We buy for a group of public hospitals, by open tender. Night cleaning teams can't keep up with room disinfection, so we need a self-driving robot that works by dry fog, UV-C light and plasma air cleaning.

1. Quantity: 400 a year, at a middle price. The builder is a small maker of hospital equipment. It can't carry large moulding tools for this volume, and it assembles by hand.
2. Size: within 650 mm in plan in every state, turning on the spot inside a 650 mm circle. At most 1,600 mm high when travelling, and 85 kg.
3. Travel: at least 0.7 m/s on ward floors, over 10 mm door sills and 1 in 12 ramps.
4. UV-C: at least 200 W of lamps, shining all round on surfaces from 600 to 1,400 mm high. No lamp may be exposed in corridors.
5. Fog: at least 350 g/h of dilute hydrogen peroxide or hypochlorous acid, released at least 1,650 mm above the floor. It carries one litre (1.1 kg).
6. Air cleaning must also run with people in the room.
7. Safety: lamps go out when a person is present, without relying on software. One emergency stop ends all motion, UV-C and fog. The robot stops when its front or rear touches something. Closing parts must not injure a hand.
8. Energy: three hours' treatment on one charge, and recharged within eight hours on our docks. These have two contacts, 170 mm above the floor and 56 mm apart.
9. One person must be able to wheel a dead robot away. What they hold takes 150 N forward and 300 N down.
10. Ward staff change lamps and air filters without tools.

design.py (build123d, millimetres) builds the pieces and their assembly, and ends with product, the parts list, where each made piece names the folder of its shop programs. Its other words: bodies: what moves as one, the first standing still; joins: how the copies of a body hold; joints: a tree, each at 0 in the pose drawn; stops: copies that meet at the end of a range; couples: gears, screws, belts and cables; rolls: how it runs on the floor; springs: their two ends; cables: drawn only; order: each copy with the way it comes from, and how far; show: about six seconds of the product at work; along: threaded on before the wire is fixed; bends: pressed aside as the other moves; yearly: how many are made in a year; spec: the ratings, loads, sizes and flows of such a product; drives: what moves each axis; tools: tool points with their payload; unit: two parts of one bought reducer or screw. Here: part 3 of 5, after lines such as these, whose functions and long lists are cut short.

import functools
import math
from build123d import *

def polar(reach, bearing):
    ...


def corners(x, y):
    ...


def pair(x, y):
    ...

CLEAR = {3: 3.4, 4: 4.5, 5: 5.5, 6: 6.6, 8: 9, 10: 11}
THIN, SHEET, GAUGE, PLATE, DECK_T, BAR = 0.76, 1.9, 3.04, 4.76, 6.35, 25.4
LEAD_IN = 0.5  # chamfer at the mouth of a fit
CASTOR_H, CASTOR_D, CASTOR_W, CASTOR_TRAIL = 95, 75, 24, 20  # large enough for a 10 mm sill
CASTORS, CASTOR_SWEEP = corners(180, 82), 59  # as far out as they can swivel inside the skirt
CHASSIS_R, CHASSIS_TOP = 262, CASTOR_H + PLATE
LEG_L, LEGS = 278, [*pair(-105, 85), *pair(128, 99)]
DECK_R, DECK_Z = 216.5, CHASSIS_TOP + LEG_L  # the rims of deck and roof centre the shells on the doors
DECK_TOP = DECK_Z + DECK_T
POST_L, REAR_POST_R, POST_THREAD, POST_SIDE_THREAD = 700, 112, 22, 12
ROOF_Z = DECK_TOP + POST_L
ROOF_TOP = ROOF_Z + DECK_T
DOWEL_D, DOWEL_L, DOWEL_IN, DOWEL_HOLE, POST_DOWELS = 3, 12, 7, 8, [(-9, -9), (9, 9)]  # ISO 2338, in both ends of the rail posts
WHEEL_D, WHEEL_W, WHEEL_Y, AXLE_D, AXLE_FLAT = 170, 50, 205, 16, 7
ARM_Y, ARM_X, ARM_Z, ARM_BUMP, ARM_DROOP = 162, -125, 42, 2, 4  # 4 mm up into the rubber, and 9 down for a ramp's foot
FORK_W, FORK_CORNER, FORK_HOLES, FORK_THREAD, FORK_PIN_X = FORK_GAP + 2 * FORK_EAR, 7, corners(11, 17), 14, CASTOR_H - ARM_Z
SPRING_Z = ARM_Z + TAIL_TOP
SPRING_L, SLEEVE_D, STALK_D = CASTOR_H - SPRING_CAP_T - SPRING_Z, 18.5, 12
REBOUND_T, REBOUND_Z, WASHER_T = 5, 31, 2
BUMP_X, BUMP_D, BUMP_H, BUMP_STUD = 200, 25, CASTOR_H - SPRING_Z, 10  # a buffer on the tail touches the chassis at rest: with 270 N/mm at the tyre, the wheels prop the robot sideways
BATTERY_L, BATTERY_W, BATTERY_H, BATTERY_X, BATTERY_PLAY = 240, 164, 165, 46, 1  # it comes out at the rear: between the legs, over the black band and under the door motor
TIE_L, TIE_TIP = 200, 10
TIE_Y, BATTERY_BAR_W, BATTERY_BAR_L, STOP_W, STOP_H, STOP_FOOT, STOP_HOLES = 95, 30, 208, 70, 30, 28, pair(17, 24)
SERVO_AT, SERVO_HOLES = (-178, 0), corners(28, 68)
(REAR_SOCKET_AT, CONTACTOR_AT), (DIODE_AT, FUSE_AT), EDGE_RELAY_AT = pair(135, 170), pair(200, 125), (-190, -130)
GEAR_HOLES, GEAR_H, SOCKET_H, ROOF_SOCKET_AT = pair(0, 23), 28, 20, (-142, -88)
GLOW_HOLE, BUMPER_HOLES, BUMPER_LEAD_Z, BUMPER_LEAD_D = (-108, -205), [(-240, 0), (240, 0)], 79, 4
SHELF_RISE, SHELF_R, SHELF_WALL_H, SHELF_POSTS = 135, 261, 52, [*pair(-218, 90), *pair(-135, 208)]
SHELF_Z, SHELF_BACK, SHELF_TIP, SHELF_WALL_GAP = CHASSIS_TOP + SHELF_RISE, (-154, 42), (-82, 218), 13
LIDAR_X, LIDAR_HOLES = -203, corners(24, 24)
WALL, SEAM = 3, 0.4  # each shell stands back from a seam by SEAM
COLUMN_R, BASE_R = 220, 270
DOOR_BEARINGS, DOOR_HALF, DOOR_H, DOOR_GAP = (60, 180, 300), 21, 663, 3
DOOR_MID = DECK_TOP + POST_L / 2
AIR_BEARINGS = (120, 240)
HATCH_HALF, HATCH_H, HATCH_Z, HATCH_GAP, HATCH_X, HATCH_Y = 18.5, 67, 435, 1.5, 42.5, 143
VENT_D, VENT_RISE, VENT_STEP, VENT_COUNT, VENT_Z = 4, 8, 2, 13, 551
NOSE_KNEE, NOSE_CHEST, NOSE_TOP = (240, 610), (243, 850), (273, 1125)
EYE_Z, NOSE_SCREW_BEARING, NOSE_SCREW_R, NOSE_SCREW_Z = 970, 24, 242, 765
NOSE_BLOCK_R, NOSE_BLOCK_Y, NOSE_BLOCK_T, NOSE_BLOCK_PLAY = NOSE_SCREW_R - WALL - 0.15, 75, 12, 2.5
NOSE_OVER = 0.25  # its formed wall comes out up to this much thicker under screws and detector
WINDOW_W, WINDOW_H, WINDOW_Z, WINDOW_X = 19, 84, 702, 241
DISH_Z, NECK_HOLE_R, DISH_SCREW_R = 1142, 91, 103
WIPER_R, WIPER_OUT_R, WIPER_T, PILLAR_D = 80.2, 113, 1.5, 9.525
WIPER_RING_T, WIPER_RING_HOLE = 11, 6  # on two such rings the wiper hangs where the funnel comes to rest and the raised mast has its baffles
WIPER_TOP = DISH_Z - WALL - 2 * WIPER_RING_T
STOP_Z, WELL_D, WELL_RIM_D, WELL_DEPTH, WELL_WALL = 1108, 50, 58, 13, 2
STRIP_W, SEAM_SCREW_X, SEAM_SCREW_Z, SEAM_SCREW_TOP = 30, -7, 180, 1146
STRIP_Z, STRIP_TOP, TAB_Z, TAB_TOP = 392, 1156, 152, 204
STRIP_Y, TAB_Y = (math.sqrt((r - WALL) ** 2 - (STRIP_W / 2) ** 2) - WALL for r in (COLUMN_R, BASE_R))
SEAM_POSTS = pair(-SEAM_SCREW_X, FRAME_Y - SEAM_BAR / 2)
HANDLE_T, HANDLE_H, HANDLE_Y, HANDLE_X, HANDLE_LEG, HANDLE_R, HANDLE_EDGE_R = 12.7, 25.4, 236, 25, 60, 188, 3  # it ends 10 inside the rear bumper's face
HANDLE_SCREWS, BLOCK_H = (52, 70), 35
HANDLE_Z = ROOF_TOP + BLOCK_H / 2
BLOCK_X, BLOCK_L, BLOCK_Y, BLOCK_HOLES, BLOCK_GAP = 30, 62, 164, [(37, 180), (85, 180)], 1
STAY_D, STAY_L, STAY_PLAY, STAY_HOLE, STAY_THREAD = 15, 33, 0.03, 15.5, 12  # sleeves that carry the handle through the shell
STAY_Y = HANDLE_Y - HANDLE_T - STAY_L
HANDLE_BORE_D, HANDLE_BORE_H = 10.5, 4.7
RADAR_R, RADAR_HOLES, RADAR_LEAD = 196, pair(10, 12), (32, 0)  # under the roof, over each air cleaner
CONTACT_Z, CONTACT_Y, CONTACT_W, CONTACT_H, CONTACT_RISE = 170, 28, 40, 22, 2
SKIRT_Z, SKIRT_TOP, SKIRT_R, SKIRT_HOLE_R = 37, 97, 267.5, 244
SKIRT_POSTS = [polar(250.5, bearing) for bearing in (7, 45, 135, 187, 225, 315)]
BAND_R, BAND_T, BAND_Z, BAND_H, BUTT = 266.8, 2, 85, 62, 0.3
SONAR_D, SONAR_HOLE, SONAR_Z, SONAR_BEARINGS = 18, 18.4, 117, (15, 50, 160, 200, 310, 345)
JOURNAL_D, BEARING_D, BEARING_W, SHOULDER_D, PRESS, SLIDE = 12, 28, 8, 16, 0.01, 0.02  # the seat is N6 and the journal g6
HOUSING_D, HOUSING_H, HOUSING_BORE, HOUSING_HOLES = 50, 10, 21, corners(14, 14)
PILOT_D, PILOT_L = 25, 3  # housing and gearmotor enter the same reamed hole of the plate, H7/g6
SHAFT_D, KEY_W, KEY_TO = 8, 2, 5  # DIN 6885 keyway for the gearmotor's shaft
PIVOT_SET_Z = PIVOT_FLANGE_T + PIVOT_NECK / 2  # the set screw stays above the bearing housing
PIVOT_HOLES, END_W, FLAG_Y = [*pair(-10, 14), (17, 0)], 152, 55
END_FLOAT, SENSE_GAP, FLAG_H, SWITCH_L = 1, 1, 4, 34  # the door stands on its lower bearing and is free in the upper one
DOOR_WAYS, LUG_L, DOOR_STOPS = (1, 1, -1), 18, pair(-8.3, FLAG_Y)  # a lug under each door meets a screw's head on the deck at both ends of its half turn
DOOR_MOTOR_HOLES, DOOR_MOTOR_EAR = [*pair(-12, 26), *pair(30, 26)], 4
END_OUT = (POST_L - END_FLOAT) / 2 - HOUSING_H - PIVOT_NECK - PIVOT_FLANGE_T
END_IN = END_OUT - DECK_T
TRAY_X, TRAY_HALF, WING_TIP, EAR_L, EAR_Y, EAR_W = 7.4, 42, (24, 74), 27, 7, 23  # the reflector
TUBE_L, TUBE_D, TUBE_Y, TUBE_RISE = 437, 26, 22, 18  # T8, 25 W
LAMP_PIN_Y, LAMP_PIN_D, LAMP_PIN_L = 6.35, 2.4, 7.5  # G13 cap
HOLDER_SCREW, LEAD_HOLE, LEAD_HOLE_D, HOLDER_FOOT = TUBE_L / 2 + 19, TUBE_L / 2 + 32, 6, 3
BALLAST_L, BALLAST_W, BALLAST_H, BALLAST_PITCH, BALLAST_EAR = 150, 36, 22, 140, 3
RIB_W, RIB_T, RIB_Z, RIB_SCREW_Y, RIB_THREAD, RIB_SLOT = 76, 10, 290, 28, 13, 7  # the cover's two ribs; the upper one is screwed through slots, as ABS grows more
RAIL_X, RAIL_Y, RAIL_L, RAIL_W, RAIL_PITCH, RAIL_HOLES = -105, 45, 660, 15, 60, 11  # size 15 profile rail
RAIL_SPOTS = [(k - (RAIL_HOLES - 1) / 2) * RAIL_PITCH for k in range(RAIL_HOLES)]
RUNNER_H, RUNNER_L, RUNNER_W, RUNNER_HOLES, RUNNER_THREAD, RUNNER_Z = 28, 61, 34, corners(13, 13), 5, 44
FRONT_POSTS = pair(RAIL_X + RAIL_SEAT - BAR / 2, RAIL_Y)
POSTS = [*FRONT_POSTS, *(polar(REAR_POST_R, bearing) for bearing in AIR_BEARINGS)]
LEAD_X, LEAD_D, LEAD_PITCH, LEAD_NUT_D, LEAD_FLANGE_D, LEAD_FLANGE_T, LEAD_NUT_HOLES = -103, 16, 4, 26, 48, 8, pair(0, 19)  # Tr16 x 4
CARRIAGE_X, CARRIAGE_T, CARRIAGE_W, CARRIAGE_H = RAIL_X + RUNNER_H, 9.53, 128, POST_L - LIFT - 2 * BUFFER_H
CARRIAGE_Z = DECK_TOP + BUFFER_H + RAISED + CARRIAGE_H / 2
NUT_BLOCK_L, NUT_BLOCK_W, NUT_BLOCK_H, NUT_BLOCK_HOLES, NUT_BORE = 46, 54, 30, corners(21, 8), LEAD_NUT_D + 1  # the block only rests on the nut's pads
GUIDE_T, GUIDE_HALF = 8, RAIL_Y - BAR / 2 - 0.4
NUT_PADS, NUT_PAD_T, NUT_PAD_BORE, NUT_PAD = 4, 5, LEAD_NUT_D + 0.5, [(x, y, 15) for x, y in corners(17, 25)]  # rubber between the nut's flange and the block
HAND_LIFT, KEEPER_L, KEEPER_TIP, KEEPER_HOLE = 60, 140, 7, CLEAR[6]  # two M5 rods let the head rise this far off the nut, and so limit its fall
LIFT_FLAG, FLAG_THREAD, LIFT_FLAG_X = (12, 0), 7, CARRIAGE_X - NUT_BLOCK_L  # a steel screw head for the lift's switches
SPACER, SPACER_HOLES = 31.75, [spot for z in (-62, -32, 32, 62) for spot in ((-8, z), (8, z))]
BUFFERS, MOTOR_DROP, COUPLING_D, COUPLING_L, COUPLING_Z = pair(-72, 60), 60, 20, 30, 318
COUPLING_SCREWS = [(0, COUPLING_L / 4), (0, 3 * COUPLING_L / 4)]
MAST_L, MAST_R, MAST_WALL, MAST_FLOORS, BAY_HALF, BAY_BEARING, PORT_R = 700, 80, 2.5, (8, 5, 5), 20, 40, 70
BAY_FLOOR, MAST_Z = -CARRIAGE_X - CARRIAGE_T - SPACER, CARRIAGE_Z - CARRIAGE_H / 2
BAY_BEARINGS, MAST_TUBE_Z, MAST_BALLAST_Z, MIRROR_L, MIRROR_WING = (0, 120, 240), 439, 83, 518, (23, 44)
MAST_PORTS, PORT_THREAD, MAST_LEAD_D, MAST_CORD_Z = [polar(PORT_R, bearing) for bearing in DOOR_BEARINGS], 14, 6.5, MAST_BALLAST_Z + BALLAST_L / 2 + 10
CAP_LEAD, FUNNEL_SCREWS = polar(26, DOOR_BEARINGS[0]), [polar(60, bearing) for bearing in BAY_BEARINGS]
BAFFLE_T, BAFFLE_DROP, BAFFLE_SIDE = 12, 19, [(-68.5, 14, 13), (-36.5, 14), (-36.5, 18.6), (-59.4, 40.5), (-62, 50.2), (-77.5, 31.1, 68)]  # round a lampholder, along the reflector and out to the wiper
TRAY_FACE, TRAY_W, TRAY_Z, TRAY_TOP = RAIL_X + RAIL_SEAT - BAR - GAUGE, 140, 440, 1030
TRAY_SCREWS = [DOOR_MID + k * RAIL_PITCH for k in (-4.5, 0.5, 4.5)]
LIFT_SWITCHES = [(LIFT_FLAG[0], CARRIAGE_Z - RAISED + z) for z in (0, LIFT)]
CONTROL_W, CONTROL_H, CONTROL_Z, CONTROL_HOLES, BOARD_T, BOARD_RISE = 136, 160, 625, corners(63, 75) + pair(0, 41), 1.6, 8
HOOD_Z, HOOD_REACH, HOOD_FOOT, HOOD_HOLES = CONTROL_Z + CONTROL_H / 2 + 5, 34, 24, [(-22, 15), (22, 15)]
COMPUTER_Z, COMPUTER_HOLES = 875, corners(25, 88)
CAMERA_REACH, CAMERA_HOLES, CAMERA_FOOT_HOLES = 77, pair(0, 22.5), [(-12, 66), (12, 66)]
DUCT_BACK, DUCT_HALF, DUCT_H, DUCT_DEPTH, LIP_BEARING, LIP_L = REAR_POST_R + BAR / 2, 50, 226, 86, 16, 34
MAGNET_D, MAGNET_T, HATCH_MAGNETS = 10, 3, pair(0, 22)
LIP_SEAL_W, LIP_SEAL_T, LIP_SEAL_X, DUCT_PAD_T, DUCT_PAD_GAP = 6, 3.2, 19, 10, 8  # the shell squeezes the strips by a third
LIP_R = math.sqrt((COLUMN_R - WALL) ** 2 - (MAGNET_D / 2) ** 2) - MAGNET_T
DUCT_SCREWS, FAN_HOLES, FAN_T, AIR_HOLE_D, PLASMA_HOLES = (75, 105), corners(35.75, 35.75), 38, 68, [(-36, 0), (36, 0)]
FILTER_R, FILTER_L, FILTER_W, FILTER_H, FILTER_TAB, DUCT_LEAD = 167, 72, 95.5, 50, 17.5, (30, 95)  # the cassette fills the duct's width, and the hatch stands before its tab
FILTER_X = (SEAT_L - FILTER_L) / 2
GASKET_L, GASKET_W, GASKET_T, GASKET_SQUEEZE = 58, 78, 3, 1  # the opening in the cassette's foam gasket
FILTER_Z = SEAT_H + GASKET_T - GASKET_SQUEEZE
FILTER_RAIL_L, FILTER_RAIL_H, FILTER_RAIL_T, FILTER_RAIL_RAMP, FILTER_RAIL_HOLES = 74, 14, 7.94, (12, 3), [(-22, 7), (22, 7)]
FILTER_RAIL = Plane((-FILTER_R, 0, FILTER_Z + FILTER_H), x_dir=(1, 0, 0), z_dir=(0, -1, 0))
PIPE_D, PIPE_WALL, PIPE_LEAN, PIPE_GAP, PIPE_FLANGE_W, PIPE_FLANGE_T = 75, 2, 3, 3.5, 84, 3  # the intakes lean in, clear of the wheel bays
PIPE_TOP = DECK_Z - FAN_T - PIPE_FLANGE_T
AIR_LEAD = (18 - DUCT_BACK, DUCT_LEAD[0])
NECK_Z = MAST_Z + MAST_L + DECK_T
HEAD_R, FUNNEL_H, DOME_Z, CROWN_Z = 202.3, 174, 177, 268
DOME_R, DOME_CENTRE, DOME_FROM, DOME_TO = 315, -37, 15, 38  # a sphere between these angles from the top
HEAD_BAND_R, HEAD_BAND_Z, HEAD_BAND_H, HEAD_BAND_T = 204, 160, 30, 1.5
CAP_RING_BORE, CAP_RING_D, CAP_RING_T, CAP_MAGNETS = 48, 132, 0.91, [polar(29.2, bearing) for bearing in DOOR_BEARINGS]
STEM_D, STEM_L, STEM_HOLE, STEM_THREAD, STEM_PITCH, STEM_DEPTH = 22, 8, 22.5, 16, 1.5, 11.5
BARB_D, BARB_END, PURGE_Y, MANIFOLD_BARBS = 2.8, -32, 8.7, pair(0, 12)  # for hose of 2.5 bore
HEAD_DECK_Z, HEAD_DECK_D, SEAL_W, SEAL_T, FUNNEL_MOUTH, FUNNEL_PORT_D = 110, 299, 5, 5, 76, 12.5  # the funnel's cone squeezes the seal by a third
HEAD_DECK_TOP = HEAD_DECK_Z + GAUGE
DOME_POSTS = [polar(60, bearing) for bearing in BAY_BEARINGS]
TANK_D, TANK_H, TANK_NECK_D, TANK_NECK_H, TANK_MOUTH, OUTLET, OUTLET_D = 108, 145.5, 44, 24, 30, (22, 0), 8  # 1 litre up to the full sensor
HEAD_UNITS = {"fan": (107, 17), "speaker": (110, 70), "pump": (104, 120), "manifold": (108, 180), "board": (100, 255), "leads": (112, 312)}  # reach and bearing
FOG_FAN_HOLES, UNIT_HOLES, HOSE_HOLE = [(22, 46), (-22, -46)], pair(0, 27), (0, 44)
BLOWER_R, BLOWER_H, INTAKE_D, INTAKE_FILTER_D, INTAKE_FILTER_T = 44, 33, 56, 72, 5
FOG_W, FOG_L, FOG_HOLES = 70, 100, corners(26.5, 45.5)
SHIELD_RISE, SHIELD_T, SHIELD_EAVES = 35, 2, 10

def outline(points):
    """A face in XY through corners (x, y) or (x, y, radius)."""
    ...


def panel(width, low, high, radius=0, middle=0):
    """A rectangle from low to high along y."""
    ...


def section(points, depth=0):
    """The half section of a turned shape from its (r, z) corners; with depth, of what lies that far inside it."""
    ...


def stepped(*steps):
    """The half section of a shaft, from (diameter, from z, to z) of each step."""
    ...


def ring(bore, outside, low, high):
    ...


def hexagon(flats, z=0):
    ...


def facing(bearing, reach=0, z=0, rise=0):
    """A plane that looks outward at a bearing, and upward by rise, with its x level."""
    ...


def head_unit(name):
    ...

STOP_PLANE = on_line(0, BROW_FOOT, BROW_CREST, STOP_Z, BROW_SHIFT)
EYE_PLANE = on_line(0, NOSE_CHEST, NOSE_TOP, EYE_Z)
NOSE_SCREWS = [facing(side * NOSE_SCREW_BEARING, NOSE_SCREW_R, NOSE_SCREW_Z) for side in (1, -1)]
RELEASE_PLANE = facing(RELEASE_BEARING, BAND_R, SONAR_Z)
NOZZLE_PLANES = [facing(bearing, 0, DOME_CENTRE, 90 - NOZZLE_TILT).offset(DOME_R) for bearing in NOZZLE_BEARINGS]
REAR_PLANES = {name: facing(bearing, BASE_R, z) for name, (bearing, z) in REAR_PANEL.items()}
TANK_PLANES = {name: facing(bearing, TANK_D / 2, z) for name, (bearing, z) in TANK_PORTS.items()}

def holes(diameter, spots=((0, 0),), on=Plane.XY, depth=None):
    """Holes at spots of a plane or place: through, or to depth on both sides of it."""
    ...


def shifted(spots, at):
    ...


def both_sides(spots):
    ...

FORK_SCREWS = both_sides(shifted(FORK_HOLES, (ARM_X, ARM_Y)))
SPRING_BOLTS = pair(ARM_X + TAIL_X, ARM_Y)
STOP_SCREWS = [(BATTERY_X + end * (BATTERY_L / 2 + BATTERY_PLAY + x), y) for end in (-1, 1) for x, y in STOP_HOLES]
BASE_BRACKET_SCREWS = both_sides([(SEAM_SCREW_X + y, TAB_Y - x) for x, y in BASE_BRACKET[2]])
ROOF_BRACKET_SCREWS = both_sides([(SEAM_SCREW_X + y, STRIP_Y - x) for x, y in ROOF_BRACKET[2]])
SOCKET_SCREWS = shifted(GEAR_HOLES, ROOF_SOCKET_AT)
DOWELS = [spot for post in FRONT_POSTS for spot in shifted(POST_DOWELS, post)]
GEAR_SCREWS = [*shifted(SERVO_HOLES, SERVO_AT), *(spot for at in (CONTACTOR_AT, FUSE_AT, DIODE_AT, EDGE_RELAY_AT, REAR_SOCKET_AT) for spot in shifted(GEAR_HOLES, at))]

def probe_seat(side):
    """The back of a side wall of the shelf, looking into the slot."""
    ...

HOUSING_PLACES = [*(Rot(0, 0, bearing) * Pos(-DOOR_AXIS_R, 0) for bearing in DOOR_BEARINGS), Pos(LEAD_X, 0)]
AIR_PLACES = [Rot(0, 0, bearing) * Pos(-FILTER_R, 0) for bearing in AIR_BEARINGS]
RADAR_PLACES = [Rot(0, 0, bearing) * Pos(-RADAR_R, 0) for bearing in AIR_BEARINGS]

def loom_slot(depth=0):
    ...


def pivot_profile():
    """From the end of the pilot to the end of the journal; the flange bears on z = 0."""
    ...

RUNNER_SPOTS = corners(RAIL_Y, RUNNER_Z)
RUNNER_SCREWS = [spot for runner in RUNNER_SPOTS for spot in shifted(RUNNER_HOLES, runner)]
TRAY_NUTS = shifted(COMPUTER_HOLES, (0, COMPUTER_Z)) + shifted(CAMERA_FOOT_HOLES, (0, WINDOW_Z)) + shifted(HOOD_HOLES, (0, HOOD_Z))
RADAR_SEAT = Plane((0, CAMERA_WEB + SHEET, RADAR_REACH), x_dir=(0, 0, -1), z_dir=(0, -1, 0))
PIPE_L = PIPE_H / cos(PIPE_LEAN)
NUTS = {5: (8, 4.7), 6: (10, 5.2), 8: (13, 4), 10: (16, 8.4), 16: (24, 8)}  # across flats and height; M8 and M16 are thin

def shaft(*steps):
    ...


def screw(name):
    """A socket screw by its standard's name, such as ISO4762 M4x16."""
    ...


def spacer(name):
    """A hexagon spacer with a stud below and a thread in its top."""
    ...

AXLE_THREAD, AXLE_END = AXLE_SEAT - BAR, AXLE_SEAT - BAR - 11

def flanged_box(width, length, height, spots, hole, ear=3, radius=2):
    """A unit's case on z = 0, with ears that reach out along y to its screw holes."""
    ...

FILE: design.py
def make_door_motor():
    """A worm gearmotor, from the deck's underside at the door's axis."""
    with BuildPart() as motor:
        extrude(panel(58, -20, 20, 4, 9), -34)
        with Locations(Pos(70, 3, -17) * Rot(0, 90, 0)):
            Cylinder(15.5, 64)
        extrude(panel(58, -31, 31, 4, 9), -DOOR_MOTOR_EAR)
        revolve(stepped((PILOT_D - SLIDE, 0, PILOT_L)), Axis.Z)
        chamfer(motor.faces().sort_by(Axis.Z)[-1].edges(), LEAD_IN)
        holes(SHAFT_D + 0.06, depth=12)
        holes(CLEAR[4], DOOR_MOTOR_HOLES)
    return motor.part


def make_door_motor_shaft():
    with BuildPart() as output:
        revolve(stepped((SHAFT_D - 0.03, -12, 23)), Axis.Z)
        chamfer(output.faces().sort_by(Axis.Z)[-1].edges(), LEAD_IN)
        extrude(Pos(0, 0, 5) * panel(2, 0.02 - KEY_W / 2, KEY_W / 2 - 0.02, middle=KEY_TO - 1.1), 14)
    return output.part


def make_lift_motor():
    with BuildPart() as motor:
        revolve(stepped((36, -122, -108), (42, -108, -42), (50, -42, 0), (22, 0, 2)), Axis.Z)
        holes(SHAFT_D + 0.06, depth=12)
        holes(4, HOUSING_HOLES, depth=9)
    return motor.part


SHAFT_FLAT, LEAD_THREAD, LEAD_END = 3.5, 16, 18
LEAD_SEAT = 2 * HOUSING_H + DECK_T


def make_lift_motor_shaft():
    with BuildPart() as output:
        revolve(stepped((SHAFT_D - 0.03, -12, 24)), Axis.Z)
        chamfer(output.faces().sort_by(Axis.Z)[-1].edges(), LEAD_IN)
        extrude(Pos(0, 0, 10) * panel(2, -4, 4, middle=-SHAFT_FLAT - 1), 14, mode=Mode.SUBTRACT)
    return output.part


def make_coupling():
    """Its slits let it bend, so that motor and screw needn't be in line."""
    with BuildPart() as coupling:
        revolve(ring(SHAFT_D, COUPLING_D, 0, COUPLING_L), Axis.Z)
        chamfer(coupling.edges().filter_by(GeomType.CIRCLE), 0.3)
        with Locations(*((0, 3 * (-1) ** k, COUPLING_L / 2 + 2 * (k - 1.5)) for k in range(4))):
            Box(COUPLING_D, COUPLING_D - 3, 0.6, mode=Mode.SUBTRACT)
        holes(4, COUPLING_SCREWS, facing(0, COUPLING_D / 2), COUPLING_D / 2)
    return coupling.part


def make_lead_screw():
    """Sold with machined ends; z = 0 is its lower shoulder."""
    span, end = POST_L - 2 * HOUSING_H, -LEAD_SEAT - LEAD_THREAD
    with BuildPart() as lead:
        revolve(stepped((SHAFT_D - 0.03, end - LEAD_END, end), (JOURNAL_D, end, 1 - LEAD_SEAT), (JOURNAL_D - SLIDE, 1 - LEAD_SEAT, 0),
                        (LEAD_D, 0, span - END_FLOAT), (JOURNAL_D - SLIDE, span - END_FLOAT, span + 12)), Axis.Z)
        chamfer([face.outer_wire().edge() for face in (lead.faces().sort_by(Axis.Z)[k] for k in (0, -1))], 1)
        extrude(Pos(0, 0, end - LEAD_END) * panel(2, -4, 4, middle=-SHAFT_FLAT - 1), 14, mode=Mode.SUBTRACT)
    return lead.part


def make_lead_nut():
    with BuildPart() as lead:
        revolve(stepped((LEAD_FLANGE_D, -LEAD_FLANGE_T, 0), (LEAD_NUT_D, 0, 28)), Axis.Z)
        chamfer(lead.faces().sort_by(Axis.Z)[-1].edges(), 1)
        Box(LEAD_NUT_D + 4, LEAD_FLANGE_D, 60, mode=Mode.INTERSECT)
        holes(LEAD_D + 0.1)
        holes(5, LEAD_NUT_HOLES)
    return lead.part


def make_lock_nut():
    with BuildPart() as lock:
        extrude(hexagon(19, 6), 8)
        revolve(stepped((SHOULDER_D, 0, 6)), Axis.Z)
        holes(JOURNAL_D)
    return lock.part


def rail_section(play=0):
    half, top = RAIL_W / 2 + play, RAIL_W + play
    side = [(half, 0), (half, 7 + play), (half - 2, 9 + play), (half - 2, 11 - play), (half, 13 - play), (half, top)]
    return Plane.XZ * outline(side + [(-x, z) for x, z in side[::-1]])


def make_rail():
    with BuildPart() as rail:
        extrude(rail_section(), RAIL_L / 2, both=True)
        chamfer([edge for k in (0, -1) for edge in rail.faces().sort_by(Axis.Y)[k].edges()], LEAD_IN)
        with Locations(*((0, y, RAIL_W) for y in RAIL_SPOTS)):
            CounterBoreHole(CLEAR[4] / 2, 3.75, 5.3)
    return rail.part


def make_runner():
    with BuildPart() as runner:
        extrude(Plane.XZ * panel(RUNNER_W, 4.3, RUNNER_H, 1), RUNNER_L / 2, both=True)
        extrude(rail_section(0.04), RUNNER_L, both=True, mode=Mode.SUBTRACT)
        holes(4, RUNNER_HOLES, Plane.XY.offset(RUNNER_H), RUNNER_THREAD)
    return runner.part


def make_tube():
    """Along z, about its middle."""
    half, r = TUBE_L / 2, TUBE_D / 2
    with BuildPart() as tube:
        revolve(stepped((TUBE_D - 1, -half, 14 - half), (2 * r, 14 - half, half - 14), (TUBE_D - 1, half - 14, half)), Axis.Z)
        with Locations(*((x, 0, end * (half + LAMP_PIN_L / 2)) for x in (-LAMP_PIN_Y, LAMP_PIN_Y) for end in (-1, 1))):
            Cylinder(LAMP_PIN_D / 2, LAMP_PIN_L)
    return tube.part


def make_lampholder():
    """G13: the pins go down the slot and turn a quarter in the groove. y = 0 is the tube's end, z = 0 the reflector."""
    face = Plane((0, 0.2, TUBE_RISE), x_dir=(1, 0, 0), z_dir=(0, 1, 0))
    with BuildPart() as holder:
        extrude(face * outline([(-14, TUBE_RISE), (-14, -14, 13), (14, -14, 13), (14, TUBE_RISE)]), 10)
        extrude(panel(20, 10, 25), HOLDER_FOOT)
        revolve(face * ring(2 * LAMP_PIN_Y - LAMP_PIN_D - 0.04, 2 * LAMP_PIN_Y + LAMP_PIN_D + 0.04, 0, 8), Axis(face.origin, face.z_dir), mode=Mode.SUBTRACT)
        extrude(face * panel(LAMP_PIN_D + 0.3, -15, LAMP_PIN_Y), 8, mode=Mode.SUBTRACT)
        holes(CLEAR[3], [(0, HOLDER_SCREW - TUBE_L / 2)])
    return holder.part


def make_ballast():
    return flanged_box(BALLAST_W, BALLAST_L - 22, BALLAST_H, pair(0, BALLAST_PITCH / 2), CLEAR[3], BALLAST_EAR)


def make_computer():
    with BuildPart() as computer:
        add(flanged_box(126, 160, 36, COMPUTER_HOLES, CLEAR[4], radius=5))
        with Locations((0, 0, 41)), GridLocations(10, 0, 12, 1):
            Box(2.5, 150, 10)
    return computer.part


def make_camera():
    with BuildPart() as camera:
        extrude(panel(25, -45, 45, 12), 25)
        holes(3, CAMERA_HOLES, depth=4)
        holes(9, [(0, y) for y in (-32, -8, 18, 33)], Plane.XY.offset(25), 1)
    return camera.part


def make_air_fan():
    size = 80
    with BuildPart() as frame:
        extrude(panel(size, -size / 2, size / 2, 4), FAN_T)
        holes(size - 4)
        revolve(stepped((0.4 * size, 1, FAN_T - 1)), Axis.Z)
        with Locations((0, 0, FAN_T / 2)), PolarLocations(0.33 * size, 7), Locations(Rot(50, 0, 0)):
            Box(0.32 * size, 0.3 * size, 1.2)
        holes(CLEAR[4], FAN_HOLES)
    return frame.part


def make_fog_fan():
    """A radial blower: it draws from below, and blows along +y."""
    with BuildPart() as blower:
        revolve(stepped((2 * BLOWER_R, 0, BLOWER_H)), Axis.Z)
        extrude(panel(38, 0, BLOWER_R + 4, middle=-15), BLOWER_H)
        with Locations(*((x, y, 1.5) for x, y in FOG_FAN_HOLES)):
            Cylinder(9, 3)
        holes(INTAKE_D, depth=BLOWER_H - 3)
        extrude(Pos(0, 0, 3) * panel(32, 0, BLOWER_R + 4, middle=-15), BLOWER_H - 6, mode=Mode.SUBTRACT)
        holes(CLEAR[4], FOG_FAN_HOLES)
    return blower.part


def make_plasma_cell():
    with BuildPart() as cell:
        add(flanged_box(60, 60, 34, [spot[::-1] for spot in PLASMA_HOLES], CLEAR[4]))
        with Locations((0, 0, 22)), GridLocations(0, 13, 1, 4):
            Box(62, 9, 18, mode=Mode.SUBTRACT)
    return cell.part


def make_filter():
    with BuildPart() as cassette:
        extrude(panel(FILTER_L, -FILTER_W / 2, FILTER_W / 2, 2), FILTER_H)
        with Locations((0, 0, FILTER_H)), GridLocations(0, 10, 1, 8):
            Box(FILTER_L - 8, 5, 12, mode=Mode.SUBTRACT)
        extrude(Pos(0, 0, FILTER_H / 2) * panel(2 * FILTER_TAB, -15, 15, 5, -FILTER_L / 2), 2)  # pull tab
    return cassette.part


def make_filter_gasket():
    with BuildPart() as gasket:
        extrude(panel(FILTER_L, -FILTER_W / 2, FILTER_W / 2, 2), -GASKET_T)
        extrude(panel(GASKET_L, -GASKET_W / 2, GASKET_W / 2, 2), -GASKET_T, mode=Mode.SUBTRACT)
    return gasket.part


def panel_device(face, depth):
    """A 22 mm panel device: face is its outline from the flange inward, in front of z = 0."""
    with BuildPart() as device:
        revolve(section([(0, -depth), (10, -depth), (10, -14), (11, -14), (11, 0), (14.5, 0), *face]), Axis.Z)
    return device.part


def make_panel_nut():
    with BuildPart() as lock:
        revolve(ring(22, 28, -5, 0), Axis.Z)
        with PolarLocations(14.5, 6):
            Cylinder(1.5, 12, mode=Mode.SUBTRACT)
    return lock.part


def make_atomiser():
    """A mesh disc with six ways round it for the carrier air. The liquid comes in at the middle, sweeps the mesh and takes any gas out by the barb on the high side; z = 0 is the dome's outside."""
    seat = math.sqrt((DOME_R - WALL) ** 2 - 16 ** 2) - DOME_R
    with BuildPart() as cartridge:
        revolve(section([(0, -24), (11, -24), (11, -13), (16, -13), (16, seat), (13, seat - 0.2), (13, -STEM_L - 1),
                         (STEM_THREAD / 2, -STEM_L - 1), (STEM_THREAD / 2, 1.5), (6.5, 1.5), (6.5, -3), (0, -3)]), Axis.Z)
        with Locations((0, 0, BARB_END), (0, PURGE_Y, BARB_END)):
            Cylinder(BARB_D / 2, 8, align=(Align.CENTER, Align.CENTER, Align.MIN))
        holes(3.2, [polar(4.8, 60 * k) for k in range(6)])
    return cartridge.part


def make_manifold():
    """The ring of atomisers starts and ends at its two upper barbs; what the discs don't take passes its back-pressure valve and goes by the side barb to the tank."""
    with BuildPart() as manifold:
        add(flanged_box(30, 42, 16, UNIT_HOLES, CLEAR[3]))
        with Locations(*(Pos(x, y, 20) for x, y in MANIFOLD_BARBS), Pos(15, 0, 10) * Rot(0, 90, 0)):
            Cylinder(BARB_D / 2, 8)
    return manifold.part


def make_pump():
    with BuildPart() as pump:
        add(flanged_box(40, 42, 24, UNIT_HOLES, CLEAR[3], radius=12))
        revolve(stepped((27, 24, 62)), Axis.Z)
    return pump.part


def make_speaker():
    with BuildPart() as speaker:
        add(flanged_box(44, 44, 6, UNIT_HOLES, CLEAR[3], radius=21))
        revolve(section([(0, 6), (20, 6), (13, 13), (13, 20), (0, 20)]), Axis.Z)
        revolve(section([(0, 0), (19, 0), (7, 5), (0, 4)]), Axis.Z, mode=Mode.SUBTRACT)
    return speaker.part


def grommet(hole, bore, length):
    """A cable bush, from the face that its flange lies on."""
    with BuildPart() as bush:
        revolve(stepped((hole, -length, 0), (hole + 2.5, 0, 1)), Axis.Z)
        holes(bore)
    return bush.part


def make_pivot_liner():
    with BuildPart() as liner:
        revolve(stepped((SHAFT_D + 0.3, -31, 0), (11, 0, 6)), Axis.Z)
        holes(5)
    return liner.part


def make_edge_guard():
    """Lines the deck's slot, from the deck's underside."""
    with BuildPart() as guard:
        extrude(loom_slot(), DECK_T)
        for z in (-1, DECK_T):
            extrude(Pos(0, 0, z) * loom_slot(-3), 1)
        extrude(loom_slot(1), 2 * DECK_T, both=True, mode=Mode.SUBTRACT)
    return guard.part


def make_outlet():
    with BuildPart() as barb:
        revolve(stepped((3, -18, -2.5), (13, -2.5, 0), (OUTLET_D + 0.8, 0, WALL), (OUTLET_D + 2, WALL, WALL + 1.5)), Axis.Z)
        holes(1.8)
    return barb.part


def make_level_sensor():
    return shaft((10, -14, -2.5), (13, -2.5, 0), (OUTLET_D + 0.8, 0, WALL), (OUTLET_D + 2, WALL, WALL + 1.5), (5, WALL + 1.5, WALL + 5))


# ---------------------------------------------------------------- where each copy stands
FLIP, HERE = Rot(180, 0, 0), Pos(0, 0, 0)


def on(frames, spots=((0, 0),), z=0, turn=HERE):
    """Places at spots of one or more planes or places, z above them."""
    frames = frames if isinstance(frames, list) else [frames]
    return [(frame.location if isinstance(frame, Plane) else frame) * Pos(x, y, z) * turn for frame in frames for x, y in spots]


def above(spots, z):
    return on(HERE, spots, z)


def below(spots, z):
    return on(HERE, spots, z, FLIP)


def round_column(bearings, z=0):
    return [Rot(0, 0, bearing) * Pos(0, 0, z) for bearing in bearings]


def crosswise(x, y, z):
    """A plane with its x rearward and its y up."""
    return Plane((x, y, z), x_dir=(1, 0, 0), z_dir=(0, -1, 0)).location


def nut_seat(radius, wall=WALL):
    """How deep a panel nut sits behind a round wall of that radius."""
    return math.sqrt((radius - wall) ** 2 - 14 ** 2) - radius


SIDES, SIDE_BEARINGS = (-1, 1), (90, 270)
ARMS = [crosswise(ARM_X, side * ARM_Y, ARM_Z) for side in SIDES]
HUBS = [Plane((0, side * WHEEL_Y, WHEEL_D / 2), x_dir=(0, 0, 1), z_dir=(0, side, 0)).location for side in SIDES]
PINS = [Plane((ARM_X, side * (ARM_Y + FORK_W / 2), ARM_Z), x_dir=(0, 0, -1), z_dir=(0, -side, 0)).location for side in SIDES]
DOORS = on(HOUSING_PLACES[:3], z=DOOR_MID - END_FLOAT / 2)
DOOR_ENDS = [door * turn for door in DOORS for turn in (FLIP, HERE)]
LEAD = HOUSING_PLACES[3]
HOUSINGS = [*on(HOUSING_PLACES, z=DECK_TOP), *on(LEAD, z=DECK_Z, turn=FLIP), *on(HOUSING_PLACES, z=ROOF_Z, turn=FLIP)]
MOTOR_Z = DECK_Z - HOUSING_H - MOTOR_DROP
RAILS = on(facing(180, RAIL_X, DOOR_MID), [(-RAIL_Y, 0), (RAIL_Y, 0)])
CARRIAGE = facing(180, CARRIAGE_X, CARRIAGE_Z).location
DOOR_LAMPS = on([door * facing(180, TRAY_X).location for door in DOORS], [(-TUBE_Y, 0), (TUBE_Y, 0)])
MAST_LAMPS = [facing(bearing, BAY_FLOOR + THIN, MAST_Z + MAST_TUBE_Z).location for bearing in BAY_BEARINGS]
LAMPS = DOOR_LAMPS + MAST_LAMPS
HOLDERS = [lamp * Rot(0, 0, turn) * Pos(0, TUBE_L / 2) for lamp in LAMPS for turn in (180, 0)]
DOOR_BALLASTS = [door * facing(0, SHEET - TRAY_X).location for door in DOORS]
MAST_BALLAST = facing(BAY_BEARINGS[1], BAY_FLOOR, MAST_Z + MAST_BALLAST_Z).location
TRAY = facing(0, -TRAY_FACE).location
DUCTS = [facing(bearing, DUCT_BACK + SHEET, VENT_Z).location for bearing in AIR_BEARINGS]
SWITCHES = [*on(DOORS, pair(0, FLAG_Y), END_OUT + FLAG_H + SENSE_GAP), *on(facing(0, FLAG_H + SENSE_GAP - LIFT_FLAG_X), LIFT_SWITCHES)]
CONTACTS = on(facing(180, BASE_R, CONTACT_Z), [(-CONTACT_Y, 0), (CONTACT_Y, 0)])
HEAD, HEAD_DECK = Pos(0, 0, NECK_Z), Pos(0, 0, NECK_Z + HEAD_DECK_TOP)
UNITS = {name: HEAD_DECK * head_unit(name) for name in HEAD_UNITS}
NOZZLES = [HEAD * plane.location for plane in NOZZLE_PLANES]
DISH_SCREWS = [polar(DISH_SCREW_R, bearing) for bearing in DOOR_BEARINGS]
BOARDS = [TRAY * Pos(0, CONTROL_Z), UNITS["board"]]
BOARD_SPOTS = on(BOARDS[0], CONTROL_HOLES) + on(BOARDS[1], FOG_HOLES)
SHIELD_Z = BOARD_RISE + BOARD_T + SHIELD_RISE
RADARS, BEARINGS = on(RADAR_PLACES, z=ROOF_Z), on(HOUSINGS, z=HOUSING_H - BEARING_W)
FRONT_RADAR, PROBES = TRAY * Pos(0, WINDOW_Z) * RADAR_SEAT.location, [Pos(0, 0, SHELF_Z) * probe_seat(side).location for side in SIDES]
FILTER_RAILS = [duct * FILTER_RAIL.location for duct in round_column(AIR_BEARINGS, DECK_TOP)]
FILTERS = on(AIR_PLACES, [(FILTER_X, 0)], DECK_TOP + FILTER_Z)
PIPES = [Pos(*polar(FILTER_R, bearing), PIPE_TOP) * Rot(0, 0, turn) * Rot(PIPE_LEAN, 0, 0) for bearing, turn in zip(AIR_BEARINGS, (0, 180))]
LEAD_NUT_Z = CARRIAGE_Z - NUT_BLOCK_H / 2 - NUT_PADS * NUT_PAD_T
GUIDE_Z = LEAD_NUT_Z - LEAD_FLANGE_T - GUIDE_T
TANK_WALL = {name: HEAD_DECK * plane.location * FLIP for name, plane in TANK_PLANES.items()}
SHELF_TOP, BATTERY_TOP, QUARTER = SHELF_Z + SHEET, CHASSIS_TOP + BATTERY_H, Rot(0, 0, 90)
SEAM_SCREWS = [(bearing, skin, inside, z) for bearing in SIDE_BEARINGS for skin, inside, z in ((BASE_R, TAB_Y, SEAM_SCREW_Z), (COLUMN_R, STRIP_Y, SEAM_SCREW_TOP))]
STAYS = [Pos(x, 0) * facing(bearing, STAY_Y, HANDLE_Z).location for bearing in SIDE_BEARINGS for x in HANDLE_SCREWS]
CONTACT_SEAT = math.sqrt((BASE_R - WALL) ** 2 - (CONTACT_Y + 4.6) ** 2) - BASE_R
MAST_CAP_Z = MAST_Z + MAST_L

# Screws have a nylon patch against shaking loose; those in the head are A2 stainless.
SCREWS = {  # standard and places; the shank points down each place's z
    "Leg screw": ("ISO4762 M8x25", below(LEGS, CASTOR_H) + above(LEGS, DECK_TOP)),
    "Post screw": ("ISO4762 M8x25", below(POSTS, DECK_Z) + above(POSTS, ROOF_TOP)),
    "Seam post screw": ("ISO4762 M5x16", below(SEAM_POSTS, DECK_Z) + above(SEAM_POSTS, ROOF_TOP)),
    "Fork screw": ("ISO4762 M6x16", above(FORK_SCREWS, CHASSIS_TOP)),
    "Axle screw": ("ISO4026 M6x12", above(pair(0, ARM_Y), WHEEL_D / 2 + AXLE_FLAT + 12)),
    "Spring bolt": ("ISO4762 M8x90", below(SPRING_BOLTS, REBOUND_Z - WASHER_T)),
    "Gear screw": ("ISO4762 M4x8", above(GEAR_SCREWS, CHASSIS_TOP + 3)),
    "Angle screw": ("ISO7380 M5x8", above(STOP_SCREWS + BASE_BRACKET_SCREWS, CHASSIS_TOP + GAUGE)),
    "Shelf screw": ("ISO7380 M5x10", above(SHELF_POSTS, SHELF_TOP)),
    "Lidar screw": ("ISO7380 M3x8", below(shifted(LIDAR_HOLES, (LIDAR_X, 0)), SHELF_Z)),
    "Skirt screw": ("ISO7380 M5x10", below(SKIRT_POSTS, SKIRT_Z)),
    "Door motor screw": ("ISO4762 M4x10", on(HOUSING_PLACES[:3], DOOR_MOTOR_HOLES, DECK_Z - DOOR_MOTOR_EAR, FLIP)),
    "Door stop screw": ("ISO4762 M5x8", [stop for place, way in zip(HOUSING_PLACES, DOOR_WAYS) for stop in on(place, DOOR_STOPS[::way], DECK_TOP)]),
    "Lift motor screw": ("ISO4762 M4x35", on(HOUSINGS[3], HOUSING_HOLES, HOUSING_H)),
    "Housing screw": ("ISO7380 M4x16", on(HOUSINGS[:3] + HOUSINGS[5:], HOUSING_HOLES, HOUSING_H)),
    "Coupling screw": ("ISO4026 M4x6", on(LEAD * facing(0, SHAFT_FLAT + 6, COUPLING_Z).location, COUPLING_SCREWS)),
    "Rail screw": ("ISO4762 M4x20", on(RAILS, [(0, y) for y in RAIL_SPOTS], RAIL_W - 5.3)),
    "Runner screw": ("ISO4762 M4x14", on(CARRIAGE, RUNNER_SCREWS, CARRIAGE_T)),
    "Nut block screw": ("ISO4762 M5x20", on(CARRIAGE, NUT_BLOCK_HOLES, CARRIAGE_T)),
    "Mast screw": ("ISO4762 M4x50", on(CARRIAGE, SPACER_HOLES, 0, FLIP)),
    "Mast lamp screw": ("ISO7380 M3x8", on(HOLDERS[12:], [(0, HOLDER_SCREW - TUBE_L / 2)], HOLDER_FOOT)),
    "Mast ballast screw": ("ISO7380 M3x8", on(MAST_BALLAST, pair(0, BALLAST_PITCH / 2), BALLAST_EAR)),
    "Door lamp screw": ("ISO7380 M3x8", on(HOLDERS[:12], [(0, HOLDER_SCREW - TUBE_L / 2)], HOLDER_FOOT)),
    "Door ballast screw": ("ISO7380 M3x8", on(DOOR_BALLASTS, pair(0, BALLAST_PITCH / 2), BALLAST_EAR)),
    "Set screw": ("ISO4026 M3x4", on(DOOR_ENDS[::2], z=END_OUT, turn=facing(0, (SHAFT_D - 0.03) / 2 + 4, PIVOT_SET_Z).location)),
    "Ear screw": ("ISO4762 M4x12", on(DOOR_ENDS, PIVOT_HOLES[:2], END_IN - SHEET, FLIP)),
    "Cover screw": ("ISO7380 M4x12", on([door * facing(180, TRAY_X).location for door in DOORS], corners(RIB_SCREW_Y, RIB_Z))),
    "Pivot screw": ("ISO4762 M4x10", on(DOOR_ENDS, PIVOT_HOLES[2:], END_IN, FLIP)),
    "Flag screw": ("ISO4762 M4x6", on(DOORS, [(0, FLAG_Y)], END_OUT) + on(facing(0, -LIFT_FLAG_X, CARRIAGE_Z), [LIFT_FLAG])),
    "Tray screw": ("ISO7380 M5x12", on(TRAY, [(y, z) for z in TRAY_SCREWS for y in (-RAIL_Y, RAIL_Y)])),
    "Computer screw": ("ISO7380 M4x8", on(TRAY, TRAY_NUTS[:4], 3)),
    "Tray bracket screw": ("ISO7380 M4x6", on(TRAY, TRAY_NUTS[4:], SHEET)),
    "Camera screw": ("ISO7380 M3x5", on(TRAY, shifted(CAMERA_HOLES, (0, WINDOW_Z)), CAMERA_REACH - SHEET, FLIP)),
    "Board screw": ("ISO7380 M3x6", on(BOARD_SPOTS[:6], z=BOARD_RISE + BOARD_T) + on(BOARD_SPOTS[6:], z=SHIELD_Z + SHIELD_T)),
    "Duct screw": ("ISO7380 M5x12", on(DUCTS, [(0, DECK_TOP + z - VENT_Z) for z in DUCT_SCREWS])),
    "Plasma screw": ("ISO7380 M4x8", on(DUCTS, PLASMA_HOLES, 3)),
    "Air fan screw": ("ISO4762 M4x50", on(AIR_PLACES, FAN_HOLES, PIPE_TOP, FLIP)),
    "Filter rail screw": ("ISO7380 M4x8", on([rail * turn for rail in FILTER_RAILS for turn in (Rot(0, 180, 0), HERE)], FILTER_RAIL_HOLES, DUCT_HALF)),
    "Radar screw": ("ISO4762 M4x8", on(FRONT_RADAR, RADAR_HOLES, -3, FLIP)),
    "Roof bracket screw": ("ISO7380 M5x10", above(ROOF_BRACKET_SCREWS, ROOF_TOP + GAUGE)),

    "Roof unit screw": ("ISO4762 M4x8", above(SOCKET_SCREWS, ROOF_TOP + 3) + on(RADARS, RADAR_HOLES, -3, FLIP)),
    "Block screw": ("ISO4762 M5x40", above(both_sides(BLOCK_HOLES), ROOF_TOP + BLOCK_H)),
    "Nose screw": ("ISO7380 M4x16", on(NOSE_SCREWS, z=NOSE_OVER)),
    "Seam screw": ("ISO7380 M4x12", [Pos(SEAM_SCREW_X, 0) * facing(bearing, skin, z).location for bearing, skin, _, z in SEAM_SCREWS]),
    "Contact screw": ("ISO10642 M5x25", on(CONTACTS, z=CONTACT_RISE + PLATE)),
    "Shoulder screw": ("ISO7380 M4x12", above(DISH_SCREWS, DISH_Z)),
    "Shoulder pillar screw": ("ISO7380 M4x16", below(DISH_SCREWS, ROOF_Z)),
    "Funnel screw": ("ISO7380 M4x8", on(HEAD, FUNNEL_SCREWS, WALL)),
    "Head deck screw": ("ISO7380 M6x12", on(HEAD_DECK, MAST_PORTS)),
    "Dome pillar screw": ("ISO7380 M4x12", on(HEAD_DECK, DOME_POSTS, -GAUGE, FLIP)),
    "Dome screw": ("ISO7380 M4x12", on(HEAD, DOME_POSTS, CROWN_Z + CAP_RING_T)),
    "Fog fan screw": ("ISO7380 M4x10", on(UNITS["fan"], FOG_FAN_HOLES, 3)),
    "Head unit screw": ("ISO7380 M3x6", on([UNITS[name] for name in ("speaker", "pump", "manifold")], UNIT_HOLES, 3)),
}

PLACES = {
    **{name: places for name, (_, places) in SCREWS.items()},
    # base
    "Chassis": [Pos(0, 0, CASTOR_H)], "Leg": above(LEGS, CHASSIS_TOP),
    "Castor stem": above(CASTORS, CASTOR_H), "Castor fork": above(CASTORS, CASTOR_H), "Castor nut": above(CASTORS, CHASSIS_TOP),
    "Castor wheel": [crosswise(x + CASTOR_TRAIL, y, CASTOR_D / 2) for x, y in CASTORS],
    "Fork": on(HERE, pair(ARM_X, ARM_Y), CASTOR_H, Rot(0, 90, 0)), "Swing arm": ARMS, "Bush": [arm * turn * Pos(0, 0, BAR / 2) for arm in ARMS for turn in (HERE, FLIP)],
    "Pivot pin": PINS, "Pin clip": on(PINS, z=FORK_W + 0.15),
    "Hub stator": HUBS, "Hub rotor": HUBS, "Tyre": HUBS, "Axle nut": on(HUBS, z=AXLE_THREAD, turn=FLIP),
    "Spring": above(SPRING_BOLTS, SPRING_Z), "Spring cap": below(SPRING_BOLTS, SPRING_Z + SPRING_L),
    "Rebound pad": above(SPRING_BOLTS, REBOUND_Z), "Spring washer": below(SPRING_BOLTS, REBOUND_Z), "Spring nut": above(SPRING_BOLTS, CHASSIS_TOP),
    "Bump buffer": above(pair(ARM_X + BUMP_X, ARM_Y), SPRING_Z),
    "Battery": [Pos(BATTERY_X, 0, CHASSIS_TOP)], "Battery bar": [Pos(BATTERY_X, 0, BATTERY_TOP)],
    "Battery stop": [Pos(BATTERY_X, 0, CHASSIS_TOP) * Rot(0, 0, turn) * Pos(BATTERY_L / 2 + BATTERY_PLAY, 0) for turn in (180, 0)],
    "Tie rod": above(pair(BATTERY_X, TIE_Y), CASTOR_H - TIE_TIP + TIE_L), "Tie nut": below(pair(BATTERY_X, TIE_Y), CASTOR_H) + above(pair(BATTERY_X, TIE_Y), BATTERY_TOP + PLATE),
    "Servo drive": above([SERVO_AT], CHASSIS_TOP), "Contactor": above([CONTACTOR_AT], CHASSIS_TOP), "Main fuse": above([FUSE_AT], CHASSIS_TOP), "Charge diode": above([DIODE_AT], CHASSIS_TOP),
    "Edge relay": above([EDGE_RELAY_AT], CHASSIS_TOP), "Loom socket": above([REAR_SOCKET_AT], CHASSIS_TOP) + above([ROOF_SOCKET_AT], ROOF_TOP),
    "Shelf spacer": above(SHELF_POSTS, CHASSIS_TOP), "Lidar shelf": [Pos(0, 0, SHELF_Z)], "Lidar": [Pos(LIDAR_X, 0, SHELF_TOP)],
    "Base bracket": [Pos(SEAM_SCREW_X, side * TAB_Y, CHASSIS_TOP) * Rot(0, 0, -90 * side) for side in SIDES],
    "Skirt": [HERE], "Skirt spacer": below(SKIRT_POSTS, CASTOR_H), "Sensor band": [Pos(0, 0, BAND_Z)], "Bumper": round_column((0, 180)),
    "Glow strip": [HERE], "Sonar": [facing(bearing, BAND_R, SONAR_Z).location for bearing in SONAR_BEARINGS],
    # frame and drives
    "Deck": [Pos(0, 0, DECK_Z)], "Roof": [Pos(0, 0, ROOF_Z)], "Rail post": above(FRONT_POSTS, DECK_TOP),
    "Rear post": on(round_column(AIR_BEARINGS, DECK_TOP), [(-REAR_POST_R, 0)]),
    "Seam post": above(SEAM_POSTS, DECK_TOP), "Dowel": below(DOWELS, DECK_TOP + DOWEL_IN) + above(DOWELS, ROOF_Z - DOWEL_IN),
    "Bearing housing": HOUSINGS, "Outer ring": BEARINGS, "Inner ring": BEARINGS, "Roof plug": on(LEAD, z=ROOF_TOP), "Person radar": [*RADARS, FRONT_RADAR],
    "Door motor": on(HOUSING_PLACES[:3], z=DECK_Z), "Door motor shaft": on(HOUSING_PLACES[:3], z=DECK_Z),
    "Lift motor": on(LEAD, z=MOTOR_Z), "Lift motor shaft": on(LEAD, z=MOTOR_Z), "Motor spacer": on(LEAD, HOUSING_HOLES, MOTOR_Z),
    "Coupling": on(LEAD, z=COUPLING_Z), "Lead screw": on(LEAD, z=DECK_TOP + HOUSING_H), "Lock nut": on(LEAD, z=DECK_Z - HOUSING_H, turn=FLIP),
    "Rail": RAILS, "Buffer": above(BUFFERS, DECK_TOP) + below(BUFFERS, ROOF_Z),
    "Switch": SWITCHES, "Switch nut": on(HOUSING_PLACES[:3], pair(0, FLAG_Y), ROOF_TOP) + on(TRAY, LIFT_SWITCHES),
    "Edge guard": [Pos(0, 0, DECK_Z)], "Cord gland": [Pos(0, 0, DECK_TOP), HEAD],
    # doors, mast and lamps
    "Door cover": round_column(DOOR_BEARINGS, DOOR_MID), "Door reflector": DOORS, "Door end": on(DOOR_ENDS, z=END_IN), "Door pivot": on(DOOR_ENDS, z=END_OUT),
    "Door lug": [door * Pos(0, -way * FLAG_Y, -END_OUT) * FLIP for door, way in zip(DOORS, DOOR_WAYS)],
    "Pivot liner": on(DOORS, z=END_OUT + pivot_profile()[-1][1]), "Cover rib": [door * Pos(0, 0, z - RIB_T / 2) for door in DOORS for z in (-RIB_Z, RIB_Z)],
    "Reflector nut": [place for door in DOORS for place in on(door * facing(0, SHEET - TRAY_X).location, corners(TUBE_Y, HOLDER_SCREW)) + on(door * facing(180, TRAY_X).location, pair(0, BALLAST_PITCH / 2))],
    "Door ballast": DOOR_BALLASTS, "Mast ballast": [MAST_BALLAST], "Lampholder": HOLDERS, "UV tube": on(LAMPS, z=TUBE_RISE, turn=Rot(90, 0, 0)),
    "Carriage": [CARRIAGE], "Runner": on(CARRIAGE, RUNNER_SPOTS, -RUNNER_H), "Nut block": on(LEAD, z=CARRIAGE_Z), "Lead nut": on(LEAD, z=LEAD_NUT_Z), "Nut guide": on(LEAD, z=GUIDE_Z),
    "Nut pad": [LEAD * Pos(0, 0, LEAD_NUT_Z + k * NUT_PAD_T) for k in range(NUT_PADS)], "Keeper rod": on(LEAD, LEAD_NUT_HOLES, GUIDE_Z - KEEPER_TIP + KEEPER_L),
    "Keeper nut": on(LEAD, LEAD_NUT_HOLES, GUIDE_Z, FLIP) + on(LEAD, LEAD_NUT_HOLES, CARRIAGE_Z + NUT_BLOCK_H / 2 + HAND_LIFT),
    "Mast spacer": [Pos(-BAY_FLOOR - SPACER / 2, 0, CARRIAGE_Z)], "Mast": [Pos(0, 0, MAST_Z)], "Mast cap": [Pos(0, 0, MAST_CAP_Z)],
    "Mast reflector": on(round_column(BAY_BEARINGS, MAST_Z + MAST_TUBE_Z), [(-BAY_FLOOR, 0)]), "Bay baffle": round_column(BAY_BEARINGS, MAST_Z + MAST_TUBE_Z - TUBE_L / 2 - BAFFLE_DROP),
    # electronics and air
    "Tray": on(TRAY, z=-GAUGE), "Computer": on(TRAY, [(0, COMPUTER_Z)]), "Camera bracket": on(TRAY, [(0, WINDOW_Z)]), "Depth camera": on(TRAY, [(0, WINDOW_Z)], CAMERA_REACH),
    "Control board": on(BOARDS[0], z=BOARD_RISE), "Fog board": on(BOARDS[1], z=BOARD_RISE), "Board spacer": BOARD_SPOTS,
    "Shield spacer": on(BOARD_SPOTS[6:], z=BOARD_RISE + BOARD_T), "Board shield": on(BOARDS[1], z=SHIELD_Z), "Board hood": on(TRAY, [(0, HOOD_Z)]),
    "Duct": round_column(AIR_BEARINGS, DECK_TOP), "Plasma cell": on(DUCTS, turn=QUARTER), "Air fan": on(AIR_PLACES, z=DECK_Z - FAN_T),
    "Clinch nut": [*(Pos(SEAM_SCREW_X, 0) * facing(bearing, inside - GAUGE, z).location * FLIP for bearing, _, inside, z in SEAM_SCREWS),
                   *on(DUCTS, PLASMA_HOLES, -SHEET, FLIP), *on(TRAY, TRAY_NUTS, -GAUGE, FLIP), *on(FRONT_RADAR, RADAR_HOLES, SHEET), *on(UNITS["fan"], FOG_FAN_HOLES, -GAUGE, FLIP)],
    "Filter seat": on(AIR_PLACES, z=DECK_TOP), "Filter": FILTERS, "Filter gasket": FILTERS, "Hatch": round_column(AIR_BEARINGS, HATCH_Z),
    "Filter rail": [rail * Pos(0, 0, z) for rail in FILTER_RAILS for z in (SHEET - DUCT_HALF, DUCT_HALF - SHEET - FILTER_RAIL_T)],
    "Intake flange": on(AIR_PLACES, z=PIPE_TOP), "Intake pipe": PIPES, "Intake seal": on(PIPES, z=-PIPE_L, turn=Rot(-PIPE_LEAN, 0, 0) * Pos(0, 0, -PIPE_GAP)),
    "Duct pad": round_column(AIR_BEARINGS, DECK_TOP + DUCT_H),
    "Duct seal": [facing(bearing + side * LIP_BEARING, LIP_R, DECK_TOP).location * Pos(side * LIP_SEAL_X, 0) for bearing in AIR_BEARINGS for side in SIDES],
    "Hatch magnet": on([facing(bearing + side * LIP_BEARING, LIP_R, HATCH_Z) for bearing in AIR_BEARINGS for side in SIDES], HATCH_MAGNETS),
    # skin
    "Front shell": [HERE], "Rear shell": [HERE], "Nose": [HERE], "Shoulder": [HERE], "Wiper": [Pos(0, 0, WIPER_TOP - WIPER_T)], "Wiper ring": [Pos(0, 0, WIPER_TOP + z) for z in (WIPER_RING_T, 0)],
    "Nose block": [Pos(0, 0, NOSE_SCREW_Z) * turn * Pos(0, 0, -NOSE_BLOCK_T / 2) for turn in (FLIP, HERE)],
    "Window": on(facing(0, WINDOW_X - WALL, WINDOW_Z)), "Air probe": PROBES, "Person detector": on(EYE_PLANE, z=NOSE_OVER),
    "Stop well": on(STOP_PLANE), "Stop button": on(STOP_PLANE, z=-WELL_DEPTH), "Shoulder pillar": above(DISH_SCREWS, ROOF_TOP),
    "Main switch": on(REAR_PLANES["switch"]), "Charging socket": on(REAR_PLANES["socket"]), "Dock camera": on(REAR_PLANES["camera"]),
    "Release body": on(RELEASE_PLANE), "Release lever": on(RELEASE_PLANE), "Neck edge": [Pos(0, 0, DISH_Z)],
    "Panel nut": [*on(list(REAR_PLANES.values()), z=nut_seat(BASE_R)), *on(RELEASE_PLANE, z=nut_seat(BAND_R, BAND_T)),
                  *on(EYE_PLANE, z=nut_seat(NOSE_CHEST[0] + 13)), *on(STOP_PLANE, z=-WELL_DEPTH - WALL)],
    "Contact block": on(facing(180, BASE_R, CONTACT_Z)), "Charging contact": on(CONTACTS, z=CONTACT_RISE),
    "Contact nut": [place for k in (0, 1) for place in on(CONTACTS, z=CONTACT_SEAT - k * NUTS[5][1], turn=FLIP)],  # the lead's lug lies between the two
    "Seam strip": [crosswise(0, y, STRIP_Z) for y in (-STRIP_Y, STRIP_Y + WALL)], "Seam tab": [crosswise(0, y, TAB_Z) for y in (-TAB_Y, TAB_Y + WALL)],
    "Roof bracket": [Pos(SEAM_SCREW_X, side * STRIP_Y, ROOF_TOP) * Rot(0, 0, -90 * side) for side in SIDES],
    "Handle": [Pos(0, 0, HANDLE_Z)], "Handle sleeve": STAYS, "Handle screw": on(STAYS, z=STAY_L + HANDLE_T - HANDLE_BORE_H),
    "Handle foot": [Pos(0, 0, HANDLE_Z) * turn for turn in (FLIP, HERE)], "Handle block": [Pos(0, 0, HANDLE_Z) * turn for turn in (FLIP, HERE)],
    # head
    "Funnel": [HEAD], "Dome": [HEAD], "Head band": on(HEAD, z=HEAD_BAND_Z), "Cap": on(HEAD, z=CROWN_Z), "Cap ring": on(HEAD, z=CROWN_Z),
    "Cap magnet": on(HEAD, CAP_MAGNETS, CROWN_Z + CAP_RING_T), "Head seal": on(HEAD, z=FUNNEL_H), "Intake filter": on(UNITS["fan"], z=-GAUGE, turn=FLIP),
    "Nozzle": NOZZLES, "Atomiser": NOZZLES, "Head spacer": on(HEAD, MAST_PORTS), "Head deck": on(HEAD, z=HEAD_DECK_Z), "Deck seal": on(HEAD, z=HEAD_DECK_Z), "Dome pillar": on(HEAD_DECK, DOME_POSTS),
    "Grommet": [*above([GLOW_HOLE, *BUMPER_HOLES], CHASSIS_TOP), *on(round_column(AIR_BEARINGS, DECK_TOP), [AIR_LEAD]), *on(RADAR_PLACES, [RADAR_LEAD], ROOF_TOP),
                *on(facing(BAY_BEARINGS[1], BAY_FLOOR, MAST_Z + MAST_CORD_Z))],
    "Tight grommet": [*on(DUCTS, [(-DUCT_LEAD[0], DECK_TOP + DUCT_LEAD[1] - VENT_Z)]), *on(HEAD, [CAP_LEAD]), *on(UNITS["pump"], [HOSE_HOLE])], "Cord grommet": [UNITS["leads"]],
    "Lead grommet": on([door * Plane.YZ.offset(TRAY_X).location for door in DOORS], corners(TUBE_Y, LEAD_HOLE))
    + on([facing(bearing, BAY_FLOOR + THIN, MAST_Z + MAST_TUBE_Z) for bearing in BAY_BEARINGS], pair(0, LEAD_HOLE)),
    "Tank": [HEAD_DECK], "Tank pad": on(HEAD_DECK, z=TANK_H), "Tank outlet": [*on(HEAD_DECK, [OUTLET]), TANK_WALL["return"]],
    "Level sensor": [TANK_WALL["low"], TANK_WALL["full"]], "Filler plug": on(HEAD_DECK, z=TANK_H + TANK_NECK_H),
    "Fog fan": [UNITS["fan"]], "Speaker": [UNITS["speaker"]], "Pump": [UNITS["pump"]], "Manifold": [UNITS["manifold"]],
}


def placed(name, piece=None):
    """All copies of a piece; screws and spacers are known by their name."""
    if piece is None:
        piece = screw(SCREWS[name][0]) if name in SCREWS else spacer(name)
    return [place * piece for place in PLACES[name]]


# ---------------------------------------------------------------- what is made, and what is bought
WHITE, GREY, BLACK, ALLOY, ZINC = "#e9e7dd plastic", "#6f746f plastic", "black plastic", "aluminium", "zinc steel"
AL_BAR, AL_SHEET, STEEL = "aluminium 6061-T6", "aluminium 5052-H32", "mild steel S235"
